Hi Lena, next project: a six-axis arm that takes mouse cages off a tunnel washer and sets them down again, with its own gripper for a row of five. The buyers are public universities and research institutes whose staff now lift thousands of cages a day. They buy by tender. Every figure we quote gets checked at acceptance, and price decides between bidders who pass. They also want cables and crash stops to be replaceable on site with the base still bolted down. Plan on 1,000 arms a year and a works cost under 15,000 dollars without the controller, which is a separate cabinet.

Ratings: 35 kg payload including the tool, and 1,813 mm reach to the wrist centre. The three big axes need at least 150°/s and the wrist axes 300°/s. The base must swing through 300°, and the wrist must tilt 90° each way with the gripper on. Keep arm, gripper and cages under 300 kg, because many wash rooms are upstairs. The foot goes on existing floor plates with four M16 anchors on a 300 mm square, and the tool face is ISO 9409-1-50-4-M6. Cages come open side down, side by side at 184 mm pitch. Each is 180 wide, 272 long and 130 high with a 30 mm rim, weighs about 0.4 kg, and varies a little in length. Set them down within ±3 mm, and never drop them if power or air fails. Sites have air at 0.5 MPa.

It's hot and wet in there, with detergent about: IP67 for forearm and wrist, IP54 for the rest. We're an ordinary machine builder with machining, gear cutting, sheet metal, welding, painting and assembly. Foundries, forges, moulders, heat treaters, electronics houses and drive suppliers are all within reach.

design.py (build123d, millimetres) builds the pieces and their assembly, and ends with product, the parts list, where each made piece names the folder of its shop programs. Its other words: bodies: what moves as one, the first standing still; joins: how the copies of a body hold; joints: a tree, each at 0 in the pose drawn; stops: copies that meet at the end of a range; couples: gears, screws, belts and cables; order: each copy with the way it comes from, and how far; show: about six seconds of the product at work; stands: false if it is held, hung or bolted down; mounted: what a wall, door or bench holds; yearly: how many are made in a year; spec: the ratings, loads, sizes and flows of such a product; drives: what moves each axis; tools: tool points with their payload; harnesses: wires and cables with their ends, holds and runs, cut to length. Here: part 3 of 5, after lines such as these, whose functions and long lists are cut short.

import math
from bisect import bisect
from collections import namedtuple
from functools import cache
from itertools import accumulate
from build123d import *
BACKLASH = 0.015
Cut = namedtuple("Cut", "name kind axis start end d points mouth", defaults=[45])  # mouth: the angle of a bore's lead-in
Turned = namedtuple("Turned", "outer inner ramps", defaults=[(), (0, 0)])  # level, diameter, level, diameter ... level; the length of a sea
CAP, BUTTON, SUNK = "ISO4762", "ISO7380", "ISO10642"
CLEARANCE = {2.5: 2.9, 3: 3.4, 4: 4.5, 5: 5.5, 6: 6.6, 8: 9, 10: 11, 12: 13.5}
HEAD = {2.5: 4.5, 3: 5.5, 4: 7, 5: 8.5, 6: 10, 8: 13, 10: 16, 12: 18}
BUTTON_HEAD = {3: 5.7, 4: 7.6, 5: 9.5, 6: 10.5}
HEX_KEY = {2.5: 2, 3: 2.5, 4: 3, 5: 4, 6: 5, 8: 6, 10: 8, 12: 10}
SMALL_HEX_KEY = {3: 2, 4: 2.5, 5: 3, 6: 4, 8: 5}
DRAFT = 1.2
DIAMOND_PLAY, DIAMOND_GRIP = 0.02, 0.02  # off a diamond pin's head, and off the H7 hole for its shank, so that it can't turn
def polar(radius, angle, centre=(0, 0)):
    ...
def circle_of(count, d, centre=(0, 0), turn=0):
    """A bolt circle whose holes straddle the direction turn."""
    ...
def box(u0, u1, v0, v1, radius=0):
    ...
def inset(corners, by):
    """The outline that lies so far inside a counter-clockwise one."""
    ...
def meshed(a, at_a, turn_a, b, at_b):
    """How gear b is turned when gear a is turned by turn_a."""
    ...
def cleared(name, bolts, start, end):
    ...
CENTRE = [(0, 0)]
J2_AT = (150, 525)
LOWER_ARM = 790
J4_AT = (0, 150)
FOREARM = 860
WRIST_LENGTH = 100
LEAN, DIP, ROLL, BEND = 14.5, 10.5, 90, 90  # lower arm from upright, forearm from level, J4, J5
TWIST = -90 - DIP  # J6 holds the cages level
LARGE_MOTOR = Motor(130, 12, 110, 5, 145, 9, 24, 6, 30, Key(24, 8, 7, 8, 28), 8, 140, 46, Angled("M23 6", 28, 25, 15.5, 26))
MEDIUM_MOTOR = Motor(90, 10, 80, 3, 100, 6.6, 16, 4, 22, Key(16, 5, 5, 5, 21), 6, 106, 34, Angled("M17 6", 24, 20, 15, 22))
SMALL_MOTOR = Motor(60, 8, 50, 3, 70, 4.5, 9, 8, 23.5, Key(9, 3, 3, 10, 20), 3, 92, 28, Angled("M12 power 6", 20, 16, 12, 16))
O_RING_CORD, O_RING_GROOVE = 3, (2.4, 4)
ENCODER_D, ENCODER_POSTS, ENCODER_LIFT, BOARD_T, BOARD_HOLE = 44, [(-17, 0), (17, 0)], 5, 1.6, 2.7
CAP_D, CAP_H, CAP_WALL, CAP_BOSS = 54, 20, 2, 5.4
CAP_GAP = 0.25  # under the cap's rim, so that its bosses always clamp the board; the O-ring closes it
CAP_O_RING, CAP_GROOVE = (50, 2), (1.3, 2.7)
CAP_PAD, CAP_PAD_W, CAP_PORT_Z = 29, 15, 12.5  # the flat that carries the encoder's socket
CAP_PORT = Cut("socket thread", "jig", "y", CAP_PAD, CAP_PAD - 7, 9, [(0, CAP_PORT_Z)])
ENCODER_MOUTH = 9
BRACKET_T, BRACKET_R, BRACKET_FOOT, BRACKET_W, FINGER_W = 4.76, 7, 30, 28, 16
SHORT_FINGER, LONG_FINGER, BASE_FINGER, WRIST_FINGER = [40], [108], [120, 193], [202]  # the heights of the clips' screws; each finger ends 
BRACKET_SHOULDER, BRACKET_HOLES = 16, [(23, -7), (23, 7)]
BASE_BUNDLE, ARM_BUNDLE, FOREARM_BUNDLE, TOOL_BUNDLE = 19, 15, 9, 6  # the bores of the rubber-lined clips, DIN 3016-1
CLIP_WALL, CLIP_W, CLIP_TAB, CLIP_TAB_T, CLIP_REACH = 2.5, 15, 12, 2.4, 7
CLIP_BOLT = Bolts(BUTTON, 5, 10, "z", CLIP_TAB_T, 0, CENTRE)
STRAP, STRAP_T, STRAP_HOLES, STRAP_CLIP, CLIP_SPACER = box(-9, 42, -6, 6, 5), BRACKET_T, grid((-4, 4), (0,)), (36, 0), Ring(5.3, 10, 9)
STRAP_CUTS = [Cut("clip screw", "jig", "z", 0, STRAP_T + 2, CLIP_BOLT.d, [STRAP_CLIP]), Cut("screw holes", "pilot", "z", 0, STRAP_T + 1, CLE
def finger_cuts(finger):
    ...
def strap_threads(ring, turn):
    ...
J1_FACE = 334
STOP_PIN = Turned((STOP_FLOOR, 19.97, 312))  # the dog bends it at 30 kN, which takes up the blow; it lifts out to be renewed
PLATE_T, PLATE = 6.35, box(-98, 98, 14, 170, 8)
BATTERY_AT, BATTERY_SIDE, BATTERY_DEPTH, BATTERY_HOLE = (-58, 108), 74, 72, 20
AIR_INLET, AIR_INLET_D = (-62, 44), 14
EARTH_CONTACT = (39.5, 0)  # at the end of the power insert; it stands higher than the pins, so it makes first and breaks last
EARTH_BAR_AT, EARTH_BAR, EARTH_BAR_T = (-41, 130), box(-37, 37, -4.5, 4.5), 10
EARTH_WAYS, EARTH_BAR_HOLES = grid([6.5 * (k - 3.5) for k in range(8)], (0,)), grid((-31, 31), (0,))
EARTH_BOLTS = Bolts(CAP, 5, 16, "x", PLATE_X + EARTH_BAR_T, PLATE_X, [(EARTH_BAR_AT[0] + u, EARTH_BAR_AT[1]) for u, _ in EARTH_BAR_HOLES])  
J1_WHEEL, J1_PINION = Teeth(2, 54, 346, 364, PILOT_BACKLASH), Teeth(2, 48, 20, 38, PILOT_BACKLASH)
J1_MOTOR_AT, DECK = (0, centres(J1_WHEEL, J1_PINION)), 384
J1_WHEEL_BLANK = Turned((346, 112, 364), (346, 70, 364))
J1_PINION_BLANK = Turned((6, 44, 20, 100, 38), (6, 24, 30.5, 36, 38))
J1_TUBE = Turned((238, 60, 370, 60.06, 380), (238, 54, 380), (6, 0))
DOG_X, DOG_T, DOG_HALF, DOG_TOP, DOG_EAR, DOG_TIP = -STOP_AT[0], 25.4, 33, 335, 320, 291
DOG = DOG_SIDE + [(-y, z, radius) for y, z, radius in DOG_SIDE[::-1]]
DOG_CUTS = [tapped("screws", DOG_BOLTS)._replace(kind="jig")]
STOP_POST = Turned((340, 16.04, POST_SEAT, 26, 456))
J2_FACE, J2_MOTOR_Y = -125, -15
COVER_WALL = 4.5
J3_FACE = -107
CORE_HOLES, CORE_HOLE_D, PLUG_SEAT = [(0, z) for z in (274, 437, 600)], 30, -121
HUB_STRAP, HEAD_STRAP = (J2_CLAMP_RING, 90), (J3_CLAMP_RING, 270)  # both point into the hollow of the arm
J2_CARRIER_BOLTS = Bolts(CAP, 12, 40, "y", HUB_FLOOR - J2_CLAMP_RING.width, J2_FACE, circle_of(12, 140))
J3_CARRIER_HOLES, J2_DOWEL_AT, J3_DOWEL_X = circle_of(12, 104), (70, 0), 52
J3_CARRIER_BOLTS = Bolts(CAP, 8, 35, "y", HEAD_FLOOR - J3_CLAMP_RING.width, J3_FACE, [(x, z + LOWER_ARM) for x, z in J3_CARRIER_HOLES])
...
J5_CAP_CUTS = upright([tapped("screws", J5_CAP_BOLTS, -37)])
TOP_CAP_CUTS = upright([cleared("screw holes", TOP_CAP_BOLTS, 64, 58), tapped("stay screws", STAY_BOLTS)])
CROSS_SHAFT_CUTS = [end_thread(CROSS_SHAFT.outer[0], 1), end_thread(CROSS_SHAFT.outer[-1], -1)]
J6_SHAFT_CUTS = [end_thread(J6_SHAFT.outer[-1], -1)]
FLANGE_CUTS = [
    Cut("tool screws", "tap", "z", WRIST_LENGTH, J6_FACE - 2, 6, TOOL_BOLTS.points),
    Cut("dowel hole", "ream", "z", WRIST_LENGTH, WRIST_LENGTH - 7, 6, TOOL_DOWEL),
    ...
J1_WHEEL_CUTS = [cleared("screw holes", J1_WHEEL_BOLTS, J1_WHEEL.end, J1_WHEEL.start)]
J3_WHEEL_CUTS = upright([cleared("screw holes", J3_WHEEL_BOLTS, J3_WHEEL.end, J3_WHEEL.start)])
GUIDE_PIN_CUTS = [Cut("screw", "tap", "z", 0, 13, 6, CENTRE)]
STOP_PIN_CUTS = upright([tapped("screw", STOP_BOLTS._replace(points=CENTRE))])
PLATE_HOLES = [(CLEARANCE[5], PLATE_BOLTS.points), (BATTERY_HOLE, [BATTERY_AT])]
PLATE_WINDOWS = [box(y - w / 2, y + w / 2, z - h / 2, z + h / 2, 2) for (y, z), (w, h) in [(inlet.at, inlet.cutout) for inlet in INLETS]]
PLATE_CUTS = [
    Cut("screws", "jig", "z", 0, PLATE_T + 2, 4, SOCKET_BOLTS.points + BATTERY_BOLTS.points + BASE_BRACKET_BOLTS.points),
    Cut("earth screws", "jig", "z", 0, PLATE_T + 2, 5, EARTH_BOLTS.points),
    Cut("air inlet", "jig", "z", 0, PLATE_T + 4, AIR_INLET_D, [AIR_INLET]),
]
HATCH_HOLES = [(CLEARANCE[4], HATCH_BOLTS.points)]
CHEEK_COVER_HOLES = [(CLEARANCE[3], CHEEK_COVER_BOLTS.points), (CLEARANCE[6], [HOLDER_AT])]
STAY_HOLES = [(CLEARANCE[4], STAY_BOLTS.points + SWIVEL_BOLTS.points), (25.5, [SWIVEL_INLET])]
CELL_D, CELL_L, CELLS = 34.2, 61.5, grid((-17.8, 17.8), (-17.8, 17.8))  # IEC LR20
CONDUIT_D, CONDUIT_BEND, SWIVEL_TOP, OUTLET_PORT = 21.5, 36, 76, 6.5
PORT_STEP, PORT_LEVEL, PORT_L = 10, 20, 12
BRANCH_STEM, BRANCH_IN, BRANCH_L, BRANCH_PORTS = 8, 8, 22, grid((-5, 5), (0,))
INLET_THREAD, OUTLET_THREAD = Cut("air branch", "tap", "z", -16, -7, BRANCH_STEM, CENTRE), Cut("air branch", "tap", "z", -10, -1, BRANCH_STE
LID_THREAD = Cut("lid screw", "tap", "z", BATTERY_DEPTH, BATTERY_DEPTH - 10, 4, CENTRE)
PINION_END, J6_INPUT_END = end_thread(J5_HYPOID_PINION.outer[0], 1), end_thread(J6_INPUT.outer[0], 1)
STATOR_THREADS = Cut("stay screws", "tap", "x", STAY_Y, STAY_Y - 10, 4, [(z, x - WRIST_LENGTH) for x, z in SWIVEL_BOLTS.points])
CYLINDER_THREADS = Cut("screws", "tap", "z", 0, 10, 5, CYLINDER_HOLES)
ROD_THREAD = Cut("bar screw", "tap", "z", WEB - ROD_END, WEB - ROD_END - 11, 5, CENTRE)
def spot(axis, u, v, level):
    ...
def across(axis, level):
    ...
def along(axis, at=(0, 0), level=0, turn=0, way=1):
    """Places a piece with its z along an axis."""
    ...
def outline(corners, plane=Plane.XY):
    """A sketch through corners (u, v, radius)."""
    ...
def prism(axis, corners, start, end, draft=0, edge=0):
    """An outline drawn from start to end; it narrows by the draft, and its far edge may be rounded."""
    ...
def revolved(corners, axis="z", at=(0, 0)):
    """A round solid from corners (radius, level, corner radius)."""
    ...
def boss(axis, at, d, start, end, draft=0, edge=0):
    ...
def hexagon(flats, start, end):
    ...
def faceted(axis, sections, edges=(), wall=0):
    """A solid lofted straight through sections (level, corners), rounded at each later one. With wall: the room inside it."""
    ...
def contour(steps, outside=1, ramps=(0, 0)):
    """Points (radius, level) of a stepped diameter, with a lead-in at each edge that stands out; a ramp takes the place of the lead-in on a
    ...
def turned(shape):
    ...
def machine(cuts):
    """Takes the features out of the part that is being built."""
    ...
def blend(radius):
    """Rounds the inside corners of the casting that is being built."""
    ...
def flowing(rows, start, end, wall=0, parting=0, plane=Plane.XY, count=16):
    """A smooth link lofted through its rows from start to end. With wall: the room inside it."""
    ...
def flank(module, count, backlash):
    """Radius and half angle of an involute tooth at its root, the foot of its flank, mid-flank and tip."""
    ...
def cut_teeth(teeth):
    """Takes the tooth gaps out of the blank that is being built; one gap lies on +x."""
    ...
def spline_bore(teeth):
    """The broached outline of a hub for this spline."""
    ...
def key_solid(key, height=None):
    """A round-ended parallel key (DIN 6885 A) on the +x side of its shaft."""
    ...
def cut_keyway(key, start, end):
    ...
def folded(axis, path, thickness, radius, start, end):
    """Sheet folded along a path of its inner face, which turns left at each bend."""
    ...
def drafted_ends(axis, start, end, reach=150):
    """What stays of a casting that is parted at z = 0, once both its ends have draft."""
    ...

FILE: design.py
@cache
def elbow_cover_body():
    with BuildPart() as body:
        add(faceted("y", ELBOW_COVER, ELBOW_COVER_EDGES))
        add(prism("y", ELBOW_COVER_RIM, TUB_RIM - 3, ELBOW_COVER_BOLTS.head, 3, 2))
        blend(3)
    return body.part


@cache
def elbow_cover_room():
    return faceted("y", ELBOW_COVER, ELBOW_COVER_EDGES, COVER_WALL)


def make_elbow_cover():
    with BuildPart() as cover:
        add(elbow_cover_body())
        add(elbow_cover_room(), mode=Mode.SUBTRACT)
        machine(ELBOW_COVER_CUTS)
    return cover.part


@cache
def gear_case_body():
    with BuildPart() as body:
        add(faceted("x", GEAR_CASE))
        add(faceted("x", GUSSET))
        add(revolved(GEAR_CASE_NOSE, "x", J4_AT))
    return body.part


@cache
def gear_case_room():
    with BuildPart() as room:
        add(revolved(GEAR_CASE_BORE, "x", J4_AT))
        for at, d, floor in GEAR_ROOMS:
            add(boss("x", at, d, GEAR_CASE[0][0], floor, DRAFT, 2))
        add(faceted("x", GUSSET_ROOM))
    return room.part


def make_gear_case():
    with BuildPart() as case:
        add(gear_case_body())
        add(gear_case_room(), mode=Mode.SUBTRACT)
        machine(GEAR_CASE_CUTS)
    return case.part


@cache
def forearm_body():
    with BuildPart() as seam:
        for s in (1, -1):
            add(prism("x", [(SEAM_Y - 1, s * 30, 0), (SEAM_Y + 1, s * 30, 0), (SEAM_Y + 3, s * 76, 0), (SEAM_Y - 3, s * 76, 0)], SEAM_START, WRIST_JOINT - COLLAR))
        add(flowing(FOREARM_ROWS, ROOT - 5, WRIST_JOINT + 5, SEAM_DEPTH), mode=Mode.SUBTRACT)
    with BuildPart() as body:
        add(prism("y", inset(HATCH, -2), -70, HATCH_Y - 6))
        add(prism("x", [(HATCH_Y - 5, 0, 0), (HATCH_Y - 3, -50, 0), (-60, -50, 0), (-60, 50, 0), (HATCH_Y - 3, 50, 0)], -400, -200), mode=Mode.INTERSECT)
        add(flowing(FOREARM_ROWS, ROOT - 5, WRIST_JOINT + 5))
        add(drafted_ends("y", ROOT - 4, WRIST_JOINT + 4), mode=Mode.INTERSECT)
        add(seam.part, mode=Mode.SUBTRACT)
        add(revolved([(0, -40, 0), (19, -40, 0), (18, GLAND_Y - 2, 0), (0, GLAND_Y - 3, 0)], "y", (GLAND_X, 0)))
    return body.part


@cache
def forearm_room():
    with BuildPart() as room:
        add(flowing(FOREARM_ROWS, ROOT + ROOT_WALL, WRIST_JOINT - COLLAR, FOREARM_WALL))
        add(prism("y", inset(HATCH, -2), HATCH_Y + 14, HATCH_Y - 6), mode=Mode.SUBTRACT)
        add(boss("x", (0, 0), 42, ROOT - 5, ROOT + ROOT_WALL + 2))
        add(prism("x", inset(MOTOR_PLATE, 4), WRIST_JOINT - COLLAR - 2, WRIST_JOINT + 5))
        add(prism("y", HATCH_WINDOW, -70, HATCH_Y - 8))
    return room.part


def make_forearm():
    with BuildPart() as forearm:
        add(forearm_body())
        add(forearm_room(), mode=Mode.SUBTRACT)
        machine(FOREARM_CUTS)
    return forearm.part


@cache
def wrist_housing_body():
    y = WRIST_PARTING
    with BuildPart() as body:
        add(prism("x", WRIST_FLANGE, -190, -155))
        add(prism("z", [(-186, y, 0), (-184, -110, 0), (-163, -110, 0), (-161, y, 0), (-164, 70, 0), (-183, 70, 0)], -80, 80), mode=Mode.INTERSECT)
        add(prism("y", CHEEK, y, CHEEK_OUTER - 3, DRAFT))
        add(prism("y", WRIST_NOSE, y, 64, DRAFT, 8))
        add(prism("y", CHEEK_WELL, CHEEK_OUTER - 3, -55, 2, 4), mode=Mode.SUBTRACT)
        add(revolved([(0, -107, 0), (47, -107, 0), (46, CHEEK_FLOOR - 3, 3), (32, CHEEK_FLOOR - 3, 0), (31, y, 0), (0, y, 0)], "y"), mode=Mode.SUBTRACT)
    return body.part


def make_wrist_housing():
    with BuildPart() as housing:
        add(wrist_housing_body())
        machine(WRIST_HOUSING_CUTS)
    return housing.part

@cache
def wrist_body_body():
    with BuildPart() as body:
        add(revolved(WRIST_DRUM, "y"))
        add(revolved(WRIST_BARREL, "x"))
        add(drafted_ends("x", -61.5, 61.5), mode=Mode.INTERSECT)
        add(drafted_ends("y", -60, J6_SEAT + 3.5), mode=Mode.INTERSECT)
    return body.part


@cache
def wrist_body_room():
    with BuildPart() as room:
        add(revolved(WRIST_DRUM_ROOM, "y"))
        add(revolved(WRIST_BARREL_ROOM, "x"))
    return room.part


def make_wrist_body():
    with BuildPart() as body:
        add(wrist_body_body())
        add(wrist_body_room(), mode=Mode.SUBTRACT)
        stock = [(0, TRUNNION[0]), *contour(TRUNNION)[:-2], (TRUNNION[-2] / 2, TRUNNION[-1]), (40, TRUNNION[-1]), (40, -64), (0, -64)]
        add(revolved([(*point, 0) for point in stock], "y"), mode=Mode.SUBTRACT)
        machine(WRIST_BODY_CUTS)
    return body.part


# ---------------------------------------------------------------- turned pieces and gears


def round_piece(shape, cuts=(), teeth=None, keyseats=(), keyway=None):
    with BuildPart() as piece:
        add(turned(shape))
        machine(cuts)
        for key in keyseats:
            add(key_solid(key), mode=Mode.SUBTRACT)
        if keyway:
            cut_keyway(keyway, shape.inner[0], shape.inner[2])
        if teeth:
            cut_teeth(teeth)
    return piece.part


def make_j1_stop_pin():
    return round_piece(STOP_PIN)


def make_j2_stop_post():
    return round_piece(STOP_POST)


def stop_pin(shape, neck):
    with BuildPart() as pin:
        add(round_piece(shape, STOP_PIN_CUTS))
        with BuildSketch(Plane.XZ):
            with Locations(((neck + STOP_SEAT_D) / 2, PLUG_SEAT + STOP_COVE)):
                SlotOverall(STOP_SEAT_D, 2 * STOP_COVE)
        revolve(axis=Axis.Z, mode=Mode.SUBTRACT)
    return pin.part


def make_j2_stop_pin():
    return stop_pin(J2_STOP_PIN, J2_STOP_NECK)


def make_j3_stop_pin():
    return stop_pin(J3_STOP_PIN, J3_BUFFER.bore)


def make_j1_cable_tube():
    return round_piece(J1_TUBE)


def make_j3_cable_tube():
    return round_piece(J3_TUBE)


def make_j1_centre_gear():
    return round_piece(J1_WHEEL_BLANK, J1_WHEEL_CUTS, J1_WHEEL)


def make_j1_pinion():
    return round_piece(J1_PINION_BLANK, teeth=J1_PINION, keyway=LARGE_MOTOR.key)


def make_j3_centre_gear():
    return round_piece(J3_WHEEL_BLANK, J3_WHEEL_CUTS, J3_WHEEL)


def make_j3_pinion():
    return round_piece(J3_PINION_BLANK, teeth=J3_PINION, keyway=MEDIUM_MOTOR.key)


def make_motor_pinion():
    return round_piece(SMALL_PINION_BLANK, teeth=SMALL_PINION, keyway=SMALL_MOTOR.key)


def make_j4_first_shaft():
    return round_piece(FIRST_SHAFT, teeth=FIRST_PINION, keyseats=[FIRST_KEY])


def make_j4_second_shaft():
    return round_piece(SECOND_SHAFT, teeth=SECOND_PINION, keyseats=[SECOND_KEY])


def make_j4_first_wheel():
    return round_piece(FIRST_WHEEL_BLANK, teeth=FIRST_WHEEL, keyway=FIRST_KEY)


def make_j4_second_wheel():
    return round_piece(SECOND_WHEEL_BLANK, teeth=SECOND_WHEEL, keyway=SECOND_KEY)


def make_j4_output_wheel():
    with BuildPart() as wheel:
        add(round_piece(J4_WHEEL_BLANK, teeth=J4_WHEEL))
        add(prism("z", [(*point, 0) for point in spline_bore(SPLINE)], *J4_WHEEL_BLANK.inner[::2]), mode=Mode.SUBTRACT)
    return wheel.part


def make_j4_spindle():
    d, start, end = SPLINE_RELIEF
    with BuildPart() as spindle:
        add(round_piece(SPINDLE, SPINDLE_CUTS, SPLINE))
        add(revolved(box(d / 2, d, start, end)), mode=Mode.SUBTRACT)
    return spindle.part


def make_cone_spacer():
    with BuildPart() as spacer:
        with BuildSketch(Plane.XY.offset(TAPER_REAR)):
            Circle(CONE_SPACER.outer / 2)
            Circle(CONE_SPACER.bore / 2, mode=Mode.SUBTRACT)
        extrude(amount=CONE_SPACER.width)
    return spacer.part


def make_wrist_gear():
    return round_piece(WRIST_GEAR_BLANK, teeth=WRIST_GEAR, keyway=SMALL_MOTOR.key)


def make_j6_idler_shaft():
    return round_piece(IDLER_BLANK, teeth=IDLER)


def make_j6_drive_shaft():
    return round_piece(J6_SHAFT, J6_SHAFT_CUTS, J6_SHAFT_PINION, [J6_SHAFT_KEY])


def make_j5_seal_ring():
    return round_piece(J5_SEAL_RING)


def make_j5_bearing_cap():
    return round_piece(J5_CAP, J5_CAP_CUTS)


def make_cross_shaft():
    return round_piece(CROSS_SHAFT, CROSS_SHAFT_CUTS, keyseats=CROSS_KEYS)


def make_cross_spacer():
    return round_piece(CROSS_SPACER)


def make_wrist_top_cap():
    return round_piece(TOP_CAP, TOP_CAP_CUTS)


def make_tool_flange():
    return round_piece(FLANGE, FLANGE_CUTS)


def make_guide_pin():
    return round_piece(GUIDE_PIN, GUIDE_PIN_CUTS)


# ---------------------------------------------------------------- plates, sheet pieces and bars


def flat_piece(corners, thickness, *holes):
    """A plate on z = 0; holes are (diameter, points)."""
    with BuildPart() as plate:
        with BuildSketch():
            add(outline(corners))
            for d, points in holes:
                with Locations(*points):
                    Circle(d / 2, mode=Mode.SUBTRACT)
        extrude(amount=thickness)
    return plate.part


def make_connector_plate():
    with BuildPart() as plate:
        add(flat_piece(PLATE, PLATE_T, *PLATE_HOLES))
        for window in PLATE_WINDOWS:
            add(prism("z", window, 0, PLATE_T), mode=Mode.SUBTRACT)
        machine(PLATE_CUTS)
    return plate.part


def make_forearm_hatch():
    return flat_piece(HATCH, HATCH_T, *HATCH_HOLES)


def make_cheek_cover():
    return flat_piece(CHEEK_COVER, CHEEK_COVER_T, *CHEEK_COVER_HOLES)


def make_hatch_gasket():
    return flat_piece(HATCH, GASKET_T, *HATCH_HOLES)


def make_cheek_gasket():
    return flat_piece(CHEEK_COVER, GASKET_T, *CHEEK_COVER_HOLES)


def clamp_ring_blank(ring, d, holes):
    with BuildSketch() as blank:
        Circle(ring.outer / 2)
        Circle(ring.bore / 2, mode=Mode.SUBTRACT)
        with Locations(*holes):
            Circle(CLEARANCE[d] / 2, mode=Mode.SUBTRACT)
    return blank.sketch


def clamp_ring(ring, turn, d, holes):
    with BuildPart() as plate:
        extrude(clamp_ring_blank(ring, d, holes), ring.width)
        machine(strap_threads(ring, turn))
    return plate.part


def make_j2_clamp_ring():
    return clamp_ring(*HUB_STRAP, J2_CARRIER_BOLTS.d, J2_CARRIER_BOLTS.points)


def make_j3_clamp_ring():
    return clamp_ring(*HEAD_STRAP, J3_CARRIER_BOLTS.d, J3_CARRIER_HOLES)


def make_swivel_stay():
    return flat_piece(STAY, STAY_T, *STAY_HOLES)


def cable_bracket(finger):
    tip, half = finger[-1] + FINGER_W / 2, FINGER_W / 2
    side = [(BRACKET_W, 0, 0), (BRACKET_W, BRACKET_SHOULDER, 0), (half, BRACKET_SHOULDER, 2), (half, tip, half - 1)]
    with BuildPart() as bracket:
        path = [(BRACKET_T, tip), (BRACKET_T, BRACKET_T), (BRACKET_FOOT, BRACKET_T)]
        add(folded("y", path, BRACKET_T, BRACKET_R, -BRACKET_W / 2, BRACKET_W / 2))
        add(prism("x", side + [(-y, z, radius) for y, z, radius in side[::-1]], -1, BRACKET_FOOT + 1), mode=Mode.INTERSECT)
        with Locations(*BRACKET_HOLES):
            Hole(CLEARANCE[4] / 2)
        machine(finger_cuts(finger))
    return bracket.part


def make_base_cable_bracket():
    return cable_bracket(BASE_FINGER)


def make_cable_bracket():
    return cable_bracket(SHORT_FINGER)


def make_long_cable_bracket():
    return cable_bracket(LONG_FINGER)


def make_wrist_cable_bracket():
    return cable_bracket(WRIST_FINGER)


def make_clip_strap():
    with BuildPart() as strap:
        add(flat_piece(STRAP, STRAP_T))
        machine(STRAP_CUTS)
    return strap.part


def dish_path(dish):
    """The inside of a spun cover, from its rim to its crown."""
    return [(dish.rim / 2, dish.height), (dish.mouth / 2, dish.height), (dish.crown / 2, 0), (dish.hole / 2, 0)]


def dished_cover(dish, bolts):
    inside = [(*point, radius) for point, radius in zip(dish_path(dish), (0, DISH_R, DISH_R, 0))]
    outside = inset(inside, DISH_T)[1:-1]
    with BuildPart() as cover:
        add(revolved([*inside, (dish.hole / 2, -DISH_T, 0), *outside[::-1], (dish.rim / 2, dish.height - DISH_T, 0)]))
        with Locations(*circle_of(len(bolts.points), dish.circle)):
            Hole(CLEARANCE[bolts.d] / 2)
    return cover.part


def make_hub_cover():
    return dished_cover(HUB_DISH, HUB_COVER_BOLTS)


def make_head_cover():
    return dished_cover(HEAD_DISH, HEAD_COVER_BOLTS)


def make_j4_motor_box():
    start, middle = BOX_REAR + BOX_R, TOWER_LEFT / 2
    with BuildPart() as cover:
        add(folded("x", [(TOWER_LEFT, BOX_LOW), (TOWER_LEFT, TOWER_TOP), (middle, TOWER_TOP)], BOX_T, BOX_R, start, TOWER_FACE))
        add(folded("x", [(middle, TOWER_TOP), (BOX_RIGHT, TOWER_TOP), (BOX_RIGHT, BOX_LOW)], BOX_T, BOX_R, start, BOX_RIGHT_END))
        add(folded("y", [(TOWER_FACE, TOWER_TOP), (BOX_REAR, TOWER_TOP), (BOX_REAR, BOX_LOW)], BOX_T, BOX_R, BOX_RIGHT + BOX_R, TOWER_LEFT - BOX_R))
        add(prism("x", box(*BOX_NOTCH[:2], BOX_LOW - 20, BOX_NOTCH[2], 10), BOX_REAR - 3, start), mode=Mode.SUBTRACT)
        machine([cleared("screw holes", bolts, bolts.head, bolts.face) for bolts in (BOX_TOP_BOLTS, BOX_SIDE_BOLTS)])
        with Locations((*BOX_VENT_AT, TOWER_TOP + BOX_T)):
            Hole(BOX_VENT_D / 2, BOX_T)
    return cover.part


def make_motor_plate():
    with BuildPart() as plate:
        add(prism("x", MOTOR_PLATE, WRIST_MOTOR_X, WRIST_JOINT))
        machine(MOTOR_PLATE_CUTS)
    return plate.part


def make_head_plate():
    with BuildPart() as plate:
        add(prism("x", HEAD_PLATE, HEAD_PLATE_X, HEAD_PLATE_X + HEAD_T))
        machine(HEAD_PLATE_CUTS)
    return plate.part


def cross_bar(cuts):
    with BuildPart() as bar:
        with Locations((BAR_T / 2, 0, BEAM_Z)):
            Box(BAR_T, 2 * WEB, BAR_H)
        machine(cuts)
    return bar.part


def make_stop_dog():
    with BuildPart() as dog:
        add(prism("x", DOG, DOG_X - DOG_T / 2, DOG_X + DOG_T / 2))
        machine(DOG_CUTS)
    return dog.part


def make_beam_root():
    with BuildPart() as bar:
        add(prism("x", box(WEB - BAR_T, WEB, BEAM_Z - BAR_H / 2, BEAM_Z + BAR_H / 2), *BEAM_ROOT))
        machine(BEAM_ROOT_CUTS)
    return bar.part


def make_valve_bar():
    return cross_bar(VALVE_BAR_CUTS)


def make_end_bar():
    return cross_bar(CROSS_BAR_CUTS)


def make_side_beam():
    low, high, lip = BEAM_Z - BEAM_H / 2 + BEAM_T, BEAM_Z + BEAM_H / 2 - BEAM_T, FRAME_HALF - BEAM_FLANGE
    with BuildPart() as beam:
        add(folded("x", [(lip, low), (WEB, low), (WEB, high), (lip, high)], BEAM_T, BEAM_R, HEAD_PLATE_X, FRAME_END))
        machine([cleared("screw holes", bolts, FRAME_HALF, WEB) for bolts in (BEAM_BOLTS, CYLINDER_BOLTS, GUIDE_BOLTS)])
        with BuildSketch(across("y", FRAME_HALF)):
            with Locations(*TIE_SLOTS):
                Rectangle(*TIE_SLOT)
        extrude(amount=BEAM_T, mode=Mode.SUBTRACT)
    return beam.part


def make_valve_hood():
    half = HOOD_HALF - BEAM_R
    with BuildPart() as hood:
        sides = [(HOOD_HALF, HOOD_SIDE), (HOOD_HALF, HEAD_TOP), (-HOOD_HALF, HEAD_TOP), (-HOOD_HALF, HOOD_SIDE)]
        add(folded("x", sides, BEAM_T, BEAM_R, HOOD_START, HOOD_END - BEAM_R))
        add(folded("y", [(HOOD_END, HOOD_FRONT), (HOOD_END, HEAD_TOP), (HEAD_PLATE_X, HEAD_TOP)], BEAM_T, BEAM_R, -half, half))
        machine([cleared("screw holes", bolts, bolts.head, bolts.face) for bolts in (HOOD_TOP_BOLTS, HOOD_FRONT_BOLTS)])
    return hood.part


def make_clamp_bar():
    with BuildPart() as bar:
        with Locations((0, -JAW_DROP, JAW_T / 2)):
            Box(JAW_L, JAW_H, JAW_T)
        machine(JAW_CUTS)
    return bar.part


def make_clamp_pad():
    return flat_piece(PAD, PAD_T)


def make_encoder_board():
    with BuildPart() as board:
        Cylinder(ENCODER_D / 2, BOARD_T, align=(Align.CENTER, Align.CENTER, Align.MIN))
        with Locations(*ENCODER_POSTS):
            Hole(BOARD_HOLE / 2)
    return board.part


def encoder_cap_room():
    with BuildPart() as room:
        add(boss("z", (0, 0), CAP_D - 2 * CAP_WALL, 0, CAP_H - CAP_WALL, 2, 1))
        board = ENCODER_LIFT + BOARD_T - CAP_GAP
        for at in ENCODER_POSTS:
            add(boss("z", at, CAP_BOSS, CAP_H - CAP_WALL, board, 1), mode=Mode.SUBTRACT)
            add(boss("z", at, CLEARANCE[2.5], board, CAP_H, 0.6))
    return room.part


def encoder_cap_body():
    with BuildPart() as body:
        add(boss("z", (0, 0), CAP_D, 0, CAP_H, 2, 3))
        add(prism("z", box(-CAP_PAD_W / 2, CAP_PAD_W / 2, CAP_PAD - 10, CAP_PAD, 2), 0, CAP_H - 0.6, 0.6))
    return body.part


def make_encoder_cap():
    with BuildPart() as cap:
        add(encoder_cap_body())
        add(encoder_cap_room(), mode=Mode.SUBTRACT)
        machine([CAP_PORT])
    return cap.part


# ---------------------------------------------------------------- bought: fasteners, bearings and seals


@cache
def screw(standard, d, length, washer=(0, 0)):
    """A socket screw, with a captive washer (diameter, thickness) if one is given."""
    r, under = d / 2, washer[1]
    head = {
        CAP: [(r, 0), (washer[0] / 2, 0), (washer[0] / 2, under)][: 3 if under else 1] + [(HEAD[d] / 2, under), (HEAD[d] / 2, under + 0.9 * d), (HEAD[d] / 2 - 0.1 * d, under + d)],
        BUTTON: [(r, 0), (BUTTON_HEAD.get(d, 0) / 2, 0), (BUTTON_HEAD.get(d, 0) / 2, 0.1 * d), (0.75 * d, 0.35 * d), (0.42 * d, 0.55 * d)],
        SUNK: [(r, -0.62 * d), (1.12 * d, 0)],
    }[standard]
    top = head[-1][1]
    with BuildPart() as part:
        add(revolved([(*point, 0) for point in [(0, -length), (0.8 * r, -length), (r, 0.1 * d - length), *head, (0, top)]]))
        add(hexagon((HEX_KEY if standard == CAP else SMALL_HEX_KEY)[d], top, top - (0.55 if standard == CAP else 0.4) * d), mode=Mode.SUBTRACT)
    return part.part


def dowel(d, length):
    """Ground to m6."""
    return round_piece(Turned((0, d + 0.01, length)))


def diamond_pin(pin):
    """Its shank is ground to m6. The head bears on two lands, at +y and -y, and leaves its hole room along x."""
    neck, head = pin.length / 2, pin.d - DIAMOND_PLAY
    land_edge = polar(head / 2, math.degrees(math.acos(pin.land / head)))
    relief = [(0.35 * pin.d, 0), land_edge, (land_edge[0], pin.d), (pin.d, pin.d)]
    relief += [(u, -v) for u, v in relief[:0:-1]]
    with BuildPart() as part:
        add(turned(Turned((0, pin.d + 0.01, neck, head, pin.length))))
        flats = prism("z", [(*at, 0) for at in relief], neck, pin.length)
        with PolarLocations(0, 2):
            add(flats, mode=Mode.SUBTRACT)
    return part.part


def spring_pin(d, length):
    """Its coils close as it is driven in."""
    return round_piece(Turned((0, d + 0.1, length), (0, d / 2, length)))


def flat_ring(ring):
    return ring_piece([corner[:2] for corner in box(ring.bore / 2, ring.outer / 2, 0, ring.width)])


def circlip(ring):
    """DIN 472, as it sits in its groove."""
    r, eye = ring.bore / 2, ring.outer / 16
    with BuildPart() as clip:
        with BuildSketch():
            Circle(ring.outer / 2)
            Circle(r, mode=Mode.SUBTRACT)
            with Locations((r, 0)):
                Rectangle(r, 0.6 * r, mode=Mode.SUBTRACT)
            with Locations(polar(r, 26), polar(r, -26)):
                Circle(eye)
                Circle(eye / 2, mode=Mode.SUBTRACT)
        extrude(amount=ring.width)
    return clip.part


def parallel_key(key):
    with BuildPart() as part:
        add(key_solid(key))
    return part.part


def ring_piece(points):
    with BuildPart() as part:
        add(revolved([(*point, 0) for point in points]))
    return part.part


def ball_inner(ring):
    return round_piece(Turned((0, ring.bore + 0.32 * (ring.outer - ring.bore), ring.width), (0, ring.bore, ring.width)))


def ball_outer(ring):
    return round_piece(Turned((0, ring.outer, ring.width), (0, ring.bore + 0.32 * (ring.outer - ring.bore) + 0.2, ring.width)))


def crossed_roller(ring, side):
    """The outer (1) or inner (-1) ring; the row of rollers is a ridge on the inner one."""
    pitch, half, middle = (ring.bore + ring.outer) / 4, 0.27 * ring.width, ring.width / 2
    seat, land = (ring.outer if side > 0 else ring.bore) / 2, pitch + side * 0.25
    track = [(land, middle - half), (pitch + half + side * 0.05, middle), (land, middle + half)]
    return ring_piece([(land, 0), *track, (land, ring.width), (seat - side * 0.5, ring.width), (seat, ring.width - 0.5), (seat, 0.5), (seat - side * 0.5, 0)])


def roller_outer(ring):
    """An NJ bearing's outer ring with its rollers; the inner ring's rib is on z = 0."""
    h = ring.outer - ring.bore
    return round_piece(Turned((0, ring.outer, ring.width), (0, ring.bore + 0.65 * h, 2.3, ring.bore + 0.215 * h + 0.03, ring.width)))


def roller_inner(ring):
    h = ring.outer - ring.bore
    return round_piece(Turned((0, ring.bore + 0.345 * h, 2.15, ring.bore + 0.215 * h, ring.width), (0, ring.bore, ring.width)))


def ring_section(ring, shape):
    """A ring from points given as shares of its height and width."""
    return ring_piece([((ring.bore + a * (ring.outer - ring.bore)) / 2, b * ring.width) for a, b in shape])


def taper_cup(ring):
    return ring_section(ring, [(0.57, 0), (0.93, 0), (1, 0.05), (1, 0.78), (0.87, 0.78)])


def taper_cone(ring):
    """With its rollers."""
    return ring_section(ring, [(0, 0.03), (0.03, 0), (0.27, 0), (0.27, 0.052), (0.588, 0.052), (0.868, 0.78), (0.47, 0.88), (0.47, 1), (0.07, 1), (0, 0.95)])


def shaft_seal(ring):
    """Air side on z = 0, the lip toward the grease."""
    return ring_section(ring, [(0.2, 0), (0.93, 0), (1, 0.1), (1, 0.9), (0.93, 1), (0.74, 1), (0.74, 0.28), (0.36, 0.28), (0.48, 0.7), (0.3, 0.95), (0, 0.72), (0.2, 0.28)])


def o_ring(bore, cord):
    with BuildPart() as ring:
        Torus((bore + cord) / 2, cord / 2)
    return ring.part


def make_lock_nut():
    with BuildPart() as nut:
        add(turned(Turned((0, 50, 2, J4_NUT.outer, J4_NUT.width), (0, J4_NUT.bore, J4_NUT.width))))
        with PolarLocations(J4_NUT.outer / 2, 4):
            Box(5, 6, 3 * J4_NUT.width, mode=Mode.SUBTRACT)
    return nut.part


def hex_fitting(shape, flats, start, end):
    with BuildPart() as fitting:
        add(hexagon(flats, start, end))
        add(turned(shape._replace(inner=())))
        if shape.inner:
            add(boss("z", (0, 0), shape.inner[1], shape.inner[0], shape.inner[2]), mode=Mode.SUBTRACT)
    return fitting.part


def make_grease_nipple():
    return hex_fitting(Turned((-6, 6, 3, 4.5, 7, 6.5, 11)), 7, 0, 3)


def make_vent_plug():
    return hex_fitting(Turned((-6, 6, 1)), 10, 0, 4)


def make_air_inlet():
    with BuildPart() as inlet:
        add(hex_fitting(Turned((INLET_THREAD.start, AIR_INLET_D, 10), (INLET_THREAD.start, 6, 10)), 17, 0, 5))
        machine([INLET_THREAD])
    return inlet.part


def make_gland():
    return hex_fitting(Turned((-8, 40, 14, 44, 28, 34, 32), (-8, ARM_BUNDLE, 32)), 46, 0, 6)


def make_gland_nut():
    return hex_fitting(Turned((0, 45, 5), (0, 40, 5)), 46, 0, 5)


def make_eyebolt():
    """DIN 580 M16."""
    with BuildPart() as bolt:
        add(revolved([(0, -27, 0), (8, -27, 1), (8, 0, 0), (17.5, 0, 0), (17.5, 4, 0), (9, 12, 0), (0, 12, 0)]))
        with Locations((0, 0, 32)):
            Torus(24.5, 7, rotation=(90, 0, 0))
    return bolt.part


def make_breather():
    return hex_fitting(Turned((-6, BREATHER_D, 0, 30, 2)), 24, 0, 5)


def make_core_plug():
    """Its barb springs out behind the arm's wall."""
    r = CORE_HOLE_D / 2
    return ring_piece([(0, 3), (10.5, 2.6), (17.5, 1.2), (17.5, 0), (r, 0), (r, -9.2), (r + 0.8, -9.2), (r - 1, -13), (r - 2.5, -13), (r - 2.5, 0), (0, 0)])


def make_box_vent():
    """A hooded cap, whose barb springs out under the sheet."""
    r = BOX_VENT_D / 2
    with BuildPart() as vent:
        add(revolved([(0, 14, 0), (8.5, 14, 3), (8.5, 0, 0), (r, 0, 0), (r, -BOX_T, 0), (r + 0.6, -BOX_T, 0), (r - 0.6, -5, 0), (r - 2, -5, 0), (r - 2, 11, 0), (0, 11, 0)]))
        add(boss("x", (0, 6), 3, -9, 9), mode=Mode.SUBTRACT)
    return vent.part


def make_edge_guard():
    """A channel that grips the edge of the notch in the motor box."""
    notch = box(*BOX_NOTCH[:2], BOX_LOW - 30, BOX_NOTCH[2], 10)
    with BuildPart() as guard:
        add(prism("x", inset(notch, -4), BOX_REAR - BOX_T - 1.5, BOX_REAR + 1.5))
        add(prism("x", inset(notch, -5), BOX_REAR - BOX_T + 0.1, BOX_REAR - 0.1), mode=Mode.SUBTRACT)
        add(prism("x", notch, BOX_REAR - BOX_T, BOX_REAR))
        add(prism("x", inset(notch, 2), BOX_REAR - 5, BOX_REAR + 5), mode=Mode.SUBTRACT)
        split(bisect_by=Plane.XY.offset(BOX_LOW))
    return guard.part

def clip_loop(bundle):
    """The middle of a clip's loop, in x and z from the seat of its tab."""
    return bundle / 2 + CLIP_WALL + CLIP_REACH, bundle / 2 + CLIP_WALL


def cable_clip(bundle):
    """Its screw draws the loop shut round the bundle, which runs along y."""
    with BuildPart() as clip:
        add(prism("z", box(-CLIP_TAB / 2, clip_loop(bundle)[0], -CLIP_TAB / 2, CLIP_TAB / 2, 4), 0, CLIP_TAB_T))
        add(boss("y", clip_loop(bundle), bundle + 2 * CLIP_WALL + 0.1, -CLIP_W / 2, CLIP_W / 2))
        add(boss("y", clip_loop(bundle), bundle, -CLIP_W / 2, CLIP_W / 2), mode=Mode.SUBTRACT)
        Hole(CLEARANCE[CLIP_BOLT.d] / 2)
    return clip.part


def tube_bush(bore):
    """A bell mouth for the end of a cable tube."""
    r, grip = bore / 2, bore / 2 + 0.05
    with BuildPart() as bush:
        add(revolved([(r - 1.5, -10, 1), (grip, -10, 0), (grip, 0, 0), (r + 3, 0, 0), (r + 3, 4, 0), (r - 1.5, 4, 4)]))
    return bush.part


def buffer_sleeve(ring):
    """It is glued onto its stop pin."""
    return round_piece(Turned((0, ring.outer, ring.width), (0, ring.bore + 0.1, ring.width)))


# ---------------------------------------------------------------- bought: motors, reducers and gear sets


def octagon(motor):
    return [(*at, 3) for at in circle_of(8, (motor.side - 2) / math.cos(math.radians(22.5)))]


def motor_length(motor):
    return motor.stator + motor.brake


def motor_housing(motor):
    with BuildPart() as housing:
        half = motor.side / 2
        add(prism("z", box(-half, half, -half, half, motor.side / 12), -motor.flange, 0))
        add(prism("z", octagon(motor), -motor.stator, -motor.flange))
        add(turned(Turned((-1, motor.pilot - 0.03, motor.pilot_h))))
        add(revolved(box(motor.pilot / 2 + 0.3, motor.pilot / 2 + 3, -1.6, 0)), mode=Mode.SUBTRACT)
        add(boss("z", (0, 0), 0.84 * motor.side, -motor.stator, -motor.flange - 4), mode=Mode.SUBTRACT)
        Hole(0.7 * motor.shaft + 0.04)
        with Locations(*circle_of(4, motor.circle)):
            Hole(motor.hole / 2)
    return housing.part


def motor_stator(motor):
    start, end = 2 - motor.stator, -motor.flange - 4
    with BuildPart() as stator:
        with BuildSketch(Plane.XY.offset(start)):
            Circle(0.42 * motor.side)
            Circle(0.23 * motor.side + 0.5, mode=Mode.SUBTRACT)
            with PolarLocations(0.27 * motor.side, 12):
                Rectangle(0.18 * motor.side, 0.02 * motor.side, mode=Mode.SUBTRACT)
        extrude(amount=end - start)
    return stator.part


def shaft_end_cut(motor):
    return Cut("end screw", "tap", "z", motor.shaft_end, motor.shaft_end - 2 * motor.end_screw - 4, motor.end_screw, CENTRE)


def motor_rotor(motor):
    """Shaft, magnet pack, brake disc, key, and the encoder's magnet at the tail."""
    tail, disc = -motor_length(motor), -motor.stator - 8
    steps = (tail - 3, 6, tail, motor.shaft, disc - 4, 0.6 * motor.side, disc, motor.shaft, 8 - motor.stator, 0.46 * motor.side,
             -motor.flange - 10, 1.4 * motor.shaft, motor.shoulder, motor.shaft - 0.01, motor.shaft_end)
    with BuildPart() as rotor:
        add(turned(Turned(steps)))
        add(key_solid(motor.key))
        machine([shaft_end_cut(motor)])
    return rotor.part


def post_cut(motor):
    top = -motor_length(motor) - ENCODER_LIFT
    return Cut("encoder screws", "tap", "z", top, top + 7, 2.5, ENCODER_POSTS)


def motor_brake(motor):
    tail, disc = -motor_length(motor), -motor.stator - 8
    with BuildPart() as brake:
        add(prism("z", octagon(motor), tail, -motor.stator))
        add([boss("z", at, 5, tail, tail - ENCODER_LIFT) for at in ENCODER_POSTS])
        add(boss("z", (0, 0), 0.6 * motor.side + 2, disc - 4.2, disc + 0.2), mode=Mode.SUBTRACT)
        Hole(motor.shaft / 2 + 0.04, 2 * motor_length(motor))
        middle, (depth, width) = sum(CAP_O_RING) / 2, CAP_GROOVE
        add(revolved(box(middle - width / 2, middle + width / 2, tail, tail + depth)), mode=Mode.SUBTRACT)
        machine([post_cut(motor)])
    return brake.part


def power_socket(size):
    """A sealed angled receptacle, its mouth toward +x."""
    half = size.flange / 2
    with BuildPart() as socket:
        add(prism("z", box(-half, half, -half, half, 3), 0, 2))
        add(boss("z", (0, 0), size.shell - 3, 2, size.height))
        add(boss("x", (0, size.height), size.shell, size.mouth, 1 - half, 0, size.shell / 4))
    return socket.part


def make_encoder_socket():
    """An M8 panel socket to IEC 61076-2-104, with an O-ring under its hexagon."""
    return hex_fitting(Turned((-4.5, CAP_PORT.d, 3, 8, ENCODER_MOUTH)), 11, 0, 3)


def reducer_case(reducer, bolts):
    """The pin housing, with the outer races of both main bearings."""
    back, bore = -reducer.length, reducer.carrier + 0.1
    groove = reducer.flange_back - 8
    outer = (back, reducer.body - 0.04, groove - O_RING_GROOVE[1], reducer.body - 2 * O_RING_GROOVE[0], groove, reducer.body - 0.04,
             reducer.flange_back, reducer.flange, reducer.flange_front, reducer.body, reducer.front)
    with BuildPart() as case:
        add(turned(Turned(outer, (back, bore, back + 18.1, bore - 10, -24.1, bore, reducer.front))))
        with Locations(*circle_of(len(bolts.points), reducer.circle)):
            Hole(CLEARANCE[bolts.d] / 2)
    return case.part


def reducer_carrier(reducer, bore, *cuts):
    """The output, with its cranks and cycloid discs."""
    back = -reducer.length
    middle, (depth, width) = (reducer.face_seal + O_RING_CORD) / 2, O_RING_GROOVE
    with BuildPart() as carrier:
        add(turned(Turned((back + 2, reducer.carrier - 0.03, back + 18, reducer.carrier - 10, -24, reducer.carrier - 0.03, 0), bore)))
        if reducer.face_seal:
            add(revolved(box(middle - width / 2, middle + width / 2, -depth, 0)), mode=Mode.SUBTRACT)
        machine(cuts)
    return carrier.part


def thread_flank(r, side):
    """Where a flank of the hypoid pinion's middle groove lies along its axis, on the +x side at radius r."""
    return sum(HYPOID_THREAD) / 2 + side * (HYPOID_LEAD / 4 + (r - HYPOID_D / 2) * math.tan(math.radians(HYPOID_FLANKS[side > 0])))


def make_hypoid_pinion():
    corners = [(r, 0, thread_flank(r, side)) for side in (-1, 1) for r in (HYPOID_ROOT, HYPOID_TIP + 0.1)[::side]]
    gap = Face(Wire.make_polygon(corners))
    gap = gap.fillet_2d(HYPOID_FILLET, gap.vertices().group_by(Axis.X)[0])
    groove = Solid.sweep(gap, Edge.make_helix(HYPOID_LEAD, HYPOID_LEAD, HYPOID_D / 2, (0, 0, sum(HYPOID_THREAD) / 2), lefthand=True), is_frenet=True)
    turns = round((HYPOID_THREAD[1] - HYPOID_THREAD[0]) / HYPOID_LEAD / 2)
    with BuildPart() as pinion:
        add(round_piece(J5_HYPOID_PINION, [PINION_END], keyseats=[PINION_KEY]))
        for k in range(-turns, turns + 1):
            add(Pos(0, 0, k * HYPOID_LEAD) * groove, mode=Mode.SUBTRACT)
    return pinion.part


def ring_flank(radius, height, side):
    """The point of a ring tooth's flank that the turning pinion leaves, at this radius and so far from the pinion's axis."""
    reach, angles = math.sqrt(HYPOID_TIP**2 - height**2), []
    for k in range(-20, 21):
        aside = reach * k / 20
        offset = J5_PINION_AT[1] + aside
        x = -math.sqrt(radius**2 - offset**2)
        thread = thread_flank(math.hypot(height, aside), side) - HYPOID_MODULE / 2 * math.atan2(aside, height) - side * HYPOID_PLAY
        angles.append(math.atan2(-offset, x) - (x - thread) / (HYPOID_MODULE * HYPOID_RATIO / 2))
    return Vector(*polar(radius, math.degrees(side * min(side * angle for angle in angles))), J5_PINION_AT[0] + height)


def make_hypoid_ring():
    inner, outer = HYPOID_FACE[0] / 2, HYPOID_FACE[1] / 2 - 0.5
    radii, sections = [inner + (outer - inner) * k / 5 for k in range(6)], []
    for height in [HYPOID_D / 2 + share * HYPOID_MODULE for share in (0.8, 0.5, 0, -0.8)]:
        left, right = ([ring_flank(radius, height, side) for radius in radii] for side in (-1, 1))
        sections.append(Wire([Edge.make_spline(left), Edge.make_line(left[-1], right[-1]), Edge.make_spline(right[::-1]), Edge.make_line(right[0], left[0])]))
    tooth = Solid.make_loft([Pos(0, 0, 1) * sections[0], *sections], ruled=True)
    with BuildPart() as ring:
        add(turned(J5_RING))
        with Locations(*[along("z", at, RING_FACE, way=-1) for at in J5_RING_BOLTS.points]):
            CounterSinkHole(CLEARANCE[J5_RING_BOLTS.d] / 2, 1.12 * J5_RING_BOLTS.d, 12, 90)
        with Locations(*[Pos(*at, RING_FACE) for at in J5_RING_DOWELS]):
            Hole(J5_RING_BOLTS.d / 2)
        with PolarLocations(0, HYPOID_RATIO):
            add(tooth)
    return ring.part


def bevel_gear(count, mate, front):
    """Straight bevel teeth that taper to the apex at the origin; one tooth lies on +x."""
    r, h, back = BEVEL_MODULE * count / 2, BEVEL_MODULE * mate / 2, front + BEVEL_L
    cone, angle = math.hypot(r, h), math.atan2(r, h)
    small, outward = 1 - BEVEL_FACE / cone, Vector(math.cos(angle), 0, -math.sin(angle))
    side = [polar(radius, half, (-r / math.cos(angle), 0)) for radius, half in flank(BEVEL_MODULE, count / math.cos(angle), BACKLASH)]
    side.insert(0, (side[0][0] - 1, side[0][1]))
    heel = [Vector(r, v, h) + outward * u for u, v in side + [(u, -v) for u, v in side[::-1]]]
    tooth = Solid.make_loft([Wire.make_polygon([point * size for point in heel]) for size in (small + 0.01, 0.99)], ruled=True)
    root, web = (Vector(r, 0, h) - outward * depth * BEVEL_MODULE for depth in (1.25, 2.2))
    with BuildPart() as gear:
        blank = [(0, web.Z * small), (web.X * small, web.Z * small), (root.X * small, root.Z * small), (root.X, root.Z), (web.X, web.Z), (BEVEL_HUB / 2, web.Z), (BEVEL_HUB / 2, back), (0, back)]
        add(revolved([(*point, 0) for point in blank]))
        with PolarLocations(0, count):
            add(tooth)
        add([boss("z", (0, 0), d, 0, end) for d, end in ((14, front), (SMALL_MOTOR.shaft, back))], mode=Mode.SUBTRACT)
        cut_keyway(SMALL_MOTOR.key, 0, back)
    return gear.part


def make_mitre_gear():
    return bevel_gear(BEVEL_PINION, BEVEL_PINION, MITRE_FRONT)


def make_bevel_pinion():
    return bevel_gear(BEVEL_PINION, BEVEL_WHEEL, PINION_FRONT)


def make_bevel_wheel():
    return bevel_gear(BEVEL_WHEEL, BEVEL_PINION, WHEEL_FRONT)


# ---------------------------------------------------------------- bought: connectors, air parts and cages


def bulkhead_socket(inlet, pins):
    """The insert has pins and a leading earth contact, or else socket contacts."""
    half = inlet.length / 2
    with BuildPart() as socket:
        add(prism("z", box(-half - 10, half + 10, -21.5, 21.5, 4), 0, 5))
        add(prism("z", box(-half, half, -21.5, 21.5, 4), 5, 28))
        add(prism("z", box(4.5 - half, half - 4.5, -17, 17, 2), 0, -10))
        add(prism("z", box(3.5 - half, half - 3.5, -18, 18, 2), 28, 14), mode=Mode.SUBTRACT)
        with Locations((0, 0, 14)), Locations(*inlet.pins):
            Box(2, 2, 16, mode=Mode.ADD if pins else Mode.SUBTRACT)
        if pins:
            with Locations((*EARTH_CONTACT, 14)):
                Box(1.5, 8, 22)
        with Locations(*inlet.holes):
            Hole(CLEARANCE[4] / 2)
    return socket.part


def make_earth_bar():
    """Each wire has a way and a screw of its own."""
    with BuildPart() as bar:
        add(flat_piece(EARTH_BAR, EARTH_BAR_T, (4, EARTH_WAYS), (CLEARANCE[EARTH_BOLTS.d], EARTH_BAR_HOLES)))
        add([boss("y", (u, EARTH_BAR_T / 2), 5, EARTH_BAR[2][1], EARTH_BAR[2][1] + 4, 0, 0.5) for u, _ in EARTH_WAYS])
    return bar.part


def make_air_branch():
    """Its body swivels on the threaded stem"""
    with BuildPart() as branch:
        add(prism("z", box(-10, 10, -5, 5, 4.5), 0, BRANCH_L))
        add(boss("z", (0, 0), BRANCH_STEM, 0, -BRANCH_IN))
        add(prism("z", box(-7.5, 7.5, -2.5, 2.5, 2), 2, 7), mode=Mode.SUBTRACT)
        add([boss("z", (0, 0), 4, 3, -BRANCH_IN), *[boss("z", at, 4, 6, BRANCH_L) for at in BRANCH_PORTS]], mode=Mode.SUBTRACT)
    return branch.part


def make_battery_box():
    half = BATTERY_SIDE / 2
    with BuildPart() as holder:
        add(prism("z", box(-half, half, -half, half, 12), 0, BATTERY_DEPTH))
        add(prism("z", box(-8, 8, -49, 49, 5), 0, 5))
        add([boss("z", at, CELL_D + 0.4, BATTERY_DEPTH - CELL_L, BATTERY_DEPTH) for at in CELLS], mode=Mode.SUBTRACT)
        with GridLocations(1, 86, 1, 2):
            Hole(CLEARANCE[4] / 2)
        machine([LID_THREAD])
    return holder.part


def make_battery_lid():
    half = BATTERY_SIDE / 2
    return flat_piece(box(-half, half, -half, half, 12), 4, (CLEARANCE[4], CENTRE))


def make_cell():
    return round_piece(Turned((0, CELL_D, CELL_L - 1.5, 9, CELL_L)))


def make_tool_outlet():
    with BuildPart() as outlet:
        add(turned(Turned((-10, OUTLET_D, 0, OUTLET_D + 5, OUTLET_H))))
        with Locations((0, -OUTLET_PORT)):
            Hole(2)
        machine([OUTLET_THREAD])
    return outlet.part


def make_conduit_elbow():
    """An M25 conduit fitting that turns 45 degrees toward +x."""
    with BuildPart() as elbow:
        add(hex_fitting(Turned((-8, 25, 2), (-8, CONDUIT_D, 5)), 30, 0, 5))
        with BuildSketch(Plane.XY.offset(5)):
            Circle(13.5)
            Circle(CONDUIT_D / 2, mode=Mode.SUBTRACT)
        revolve(axis=Axis((CONDUIT_BEND, 0, 5), (0, 1, 0)), revolution_arc=45)
    return elbow.part


def make_conduit_holder():
    """A hinged ring on a stand-off; the conduit runs along x."""
    with BuildPart() as holder:
        add(hex_fitting(Turned((-12, 6, 1)), 13, 0, HOLDER_H))
        add(boss("x", (0, HOLDER_H), 32, -9, 9))
        add(boss("x", (0, HOLDER_H), HOLDER_BORE, -9, 9), mode=Mode.SUBTRACT)
    return holder.part


def make_swivel_rotor():
    with BuildPart() as rotor:
        add(turned(SWIVEL_ROTOR))
        add(boss("z", TOOL_DOWEL[0], 5.99, -5, HEAD_PLATE_X + 8))
        with Locations(*TOOL_BOLTS.points):
            Hole(CLEARANCE[6] / 2)
    return rotor.part


def make_swivel_stator():
    with BuildPart() as stator:
        add(turned(SWIVEL_STATOR))
        add(prism("z", box(36, STAY_Y, -25, 25, 2), 9, 39))
        add(boss("x", (0, SWIVEL_INLET[0] - WRIST_LENGTH), 25, STAY_Y, SWIVEL_TOP, 0, 1))
        machine([STATOR_THREADS])
    return stator.part


def cylinder_body(size):
    """Each port has a fitting on both sides: the hoses go on from the first cylinder of a bar, and the last one's are plugged."""
    half = CYLINDER_SIDE / 2
    with BuildPart() as body:
        add(prism("z", box(-half, half, -half, half, 4), 0, CYLINDER_L))
        add([boss("x", (side * PORT_STEP, PORT_LEVEL), 8, half + PORT_L, -half - PORT_L) for side in (1, -1)])
        add([boss("z", (0, 0), size.bore, CYLINDER_BACK, CYLINDER_BACK + PISTON_T + size.stroke), boss("z", (0, 0), 10.06, 20, CYLINDER_L)], mode=Mode.SUBTRACT)
        machine([CYLINDER_THREADS])
    return body.part


def cylinder_rod(size):
    piston = CYLINDER_BACK + size.stroke - size.spare
    return round_piece(Turned((piston, size.bore - 0.06, piston + PISTON_T, 10, WEB - ROD_END)), [ROD_THREAD])


def make_guide_bush():
    return round_piece(Turned((0, GUIDE_BUSH.outer + 0.04, GUIDE_BUSH.width), (0, GUIDE_BUSH.bore + 0.06, GUIDE_BUSH.width)))


def make_valve():
    with BuildPart() as valve:
        add(prism("x", VALVE, CROSS_BARS[0] - VALVE_T, CROSS_BARS[0]))
        for side in (1, -1):
            add([boss("y", (CROSS_BARS[0] - VALVE_T + 8, BEAM_Z + step), 8, side * 50, side * (50 + PORT_L)) for step in (PORT_STEP, -PORT_STEP)])
        machine([cleared("screw holes", VALVE_BOLTS, VALVE_BOLTS.head, VALVE_BOLTS.face)])
    return valve.part


def make_cage():
    rim = box(-CAGE_W / 2, CAGE_W / 2, -CAGE_L / 2, CAGE_L / 2, 28)
    with BuildPart() as cage:
        add(prism("z", rim, 0, CAGE_RIM))
        add(prism("z", inset(rim, 2), 0, CAGE_H, 3, 12))
        add(boss("y", (0, 82), 28, 3 - CAGE_L / 2, CAGE_L / 2 - 3))
        add(prism("z", inset(rim, 4.5), 0, CAGE_H - 2.5, 3, 10), mode=Mode.SUBTRACT)
        add(boss("y", (0, 82), 10, -CAGE_L, CAGE_L), mode=Mode.SUBTRACT)
    return cage.part


# ---------------------------------------------------------------- places

BASE = Rot(0, 0, 180)
LOWER = BASE * Pos(J2_AT[0], 0, J2_AT[1]) * Rot(0, LEAN, 0)
ELBOW = LOWER * Pos(0, 0, LOWER_ARM) * Rot(0, DIP - LEAN, 0)
ROLLED = ELBOW * Pos(0, *J4_AT) * Rot(ROLL, 0, 0)
FORE = ROLLED * Pos(FOREARM, 0, 0)
WRIST = FORE * Rot(0, BEND, 0)
TOOL = WRIST * Pos(WRIST_LENGTH, 0, 0) * Rot(TWIST, 0, 0)
SIDES = [TOOL, TOOL * Pos(0, 0, 2 * BEAM_Z) * Rot(180, 0, 0)]
JAWS = [TOOL * along("y", (CAGE_MIDDLE, BEAM_Z), side * ROD_END, 90 - 90 * side, -side) for side in (1, -1)]
CYLINDERS = [[side * along("y", at, WEB, way=-1) for at in CYLINDERS_AT] for side in SIDES]

# Each gear is turned so that its teeth stand in the gaps of the one before.
SECOND_TURN = meshed(J4_WHEEL, J4_AT, ROLL, SECOND_PINION, SECOND_AT)
FIRST_TURN = meshed(SECOND_WHEEL, SECOND_AT, SECOND_TURN, FIRST_PINION, FIRST_AT)
PINION_TURN, CROSS_TURN = HYPOID_RATIO * BEND % 360, 180 / BEVEL_PINION
IDLER_TURNS = [meshed(J6_SHAFT_PINION, J6_SHAFT_AT, BEND, IDLER, IDLERS_AT[0])]
IDLER_TURNS.append(meshed(IDLER, IDLERS_AT[0], IDLER_TURNS[0], IDLER, IDLERS_AT[1]))
Mount = namedtuple("Mount", "motor link axis at level way turn rotor_turn")
MOUNTS = [
    Mount(LARGE_MOTOR, BASE, "z", J1_MOTOR_AT, DECK, -1, 180, meshed(J1_WHEEL, (0, 0), 0, J1_PINION, J1_MOTOR_AT)),
    Mount(LARGE_MOTOR, BASE, "y", J2_AT, J2_MOTOR_Y, -1, 270, 0),
    Mount(MEDIUM_MOTOR, ELBOW, "y", J3_MOTOR_AT, J3_MOTOR_Y, -1, J3_MOTOR_TURN + 270, meshed(J3_WHEEL, (0, 0), 0, J3_PINION, J3_MOTOR_AT)),
    Mount(SMALL_MOTOR, ELBOW, "x", J4_MOTOR_AT, J4_MOTOR_X, 1, 180, meshed(FIRST_WHEEL, FIRST_AT, FIRST_TURN, SMALL_PINION, J4_MOTOR_AT)),
    Mount(SMALL_MOTOR, FORE, "x", J5_MOTOR_AT, WRIST_MOTOR_X, 1, 0, meshed(WRIST_GEAR, J5_PINION_AT, PINION_TURN, SMALL_PINION, J5_MOTOR_AT)),
    Mount(SMALL_MOTOR, FORE, "x", J6_MOTOR_AT, WRIST_MOTOR_X, 1, 0, meshed(IDLER, IDLERS_AT[1], IDLER_TURNS[1], SMALL_PINION, J6_MOTOR_AT)),
]
MOTORS = [m.link * along(m.axis, m.at, m.level, m.turn, m.way) for m in MOUNTS]
ROTORS = [m.link * along(m.axis, m.at, m.level, m.rotor_turn, m.way) for m in MOUNTS]
ENCODERS = [place * Pos(0, 0, -motor_length(m.motor)) * Rot(180, 0, 0) for place, m in zip(MOTORS, MOUNTS)]
ENCODER_SOCKETS = [place * along("y", (0, CAP_GAP + CAP_PORT_Z), CAP_PAD) for place in ENCODERS]


def socket_place(mount, facet, behind, mouth):
    """A power socket on one facet of a motor, so far behind its flange."""
    at = polar(mount.motor.side / 2 - 1, facet, mount.at)
    return mount.link * Plane(spot(mount.axis, *at, mount.level - mount.way * behind), mouth, spot(mount.axis, *polar(1, facet), 0)).location


POWER_SOCKETS = [
    socket_place(MOUNTS[0], 270, 170, (0, 0, -1)),
    socket_place(MOUNTS[1], 90, 28, (-1, 0, 0)),
    socket_place(MOUNTS[2], J3_MOTOR_TURN + 270, 84, spot("y", *polar(1, J3_MOTOR_TURN + 180), 0)),
    socket_place(MOUNTS[3], 90, 24, (-1, 0, 0)),
    socket_place(MOUNTS[4], 270, 24, (-1, 0, 0)),
    socket_place(MOUNTS[5], 270, 24, (-1, 0, 0)),
]
J1_UNIT = BASE * Pos(0, 0, J1_FACE)
J2_UNIT = BASE * along("y", J2_AT, J2_FACE, way=-1)
J3_UNIT = ELBOW * along("y", level=J3_FACE, way=-1)
J4_AXLE = ROLLED * along("x")
J4_SHAFTS = [ELBOW * along("x", FIRST_AT, turn=FIRST_TURN), ELBOW * along("x", SECOND_AT, turn=SECOND_TURN)]
SHAFT_BEARINGS = [shaft * along("z", level=level, way=way) for shaft in J4_SHAFTS for level, way in ((SHAFT_REAR, -1), (SHAFT_FRONT, 1))]
TAPERS = [ROLLED * along("x", level=TAPER_REAR, way=-1), ROLLED * along("x", level=TAPER_FRONT)]
PINION = FORE * along("x", J5_PINION_AT, turn=PINION_TURN)
PINION_GEAR = PINION * along("z", level=CHAMBER_FLOOR + SMALL_MOTOR.shoulder, way=-1)
PINION_BEARINGS = [PINION * along("z", level=level, way=way) for level, way in zip(PINION_CUPS, (1, -1))]
IDLERS = [FORE * along("x", at, turn=turn) for at, turn in zip(IDLERS_AT, IDLER_TURNS)]
IDLER_BEARINGS = [idler * Pos(0, 0, level) for idler in IDLERS for level in (CHAMBER_FLOOR, WRIST_JOINT - IDLER_BEARING.width)]
J6_DRIVE = FORE * along("x", J6_SHAFT_AT, turn=BEND)
OUTLET = ELBOW * along("y", OUTLET_AT, ELBOW_COVER_BOLTS.head)
CONDUIT_SEAT = FORE * along("y", (GLAND_X, 0), GLAND_Y, way=-1)
HOLDER = FORE * along("y", HOLDER_AT, CHEEK_COVER_BOLTS.head, HOLDER_TURN, -1)
CROSS = WRIST * along("y", turn=CROSS_TURN)
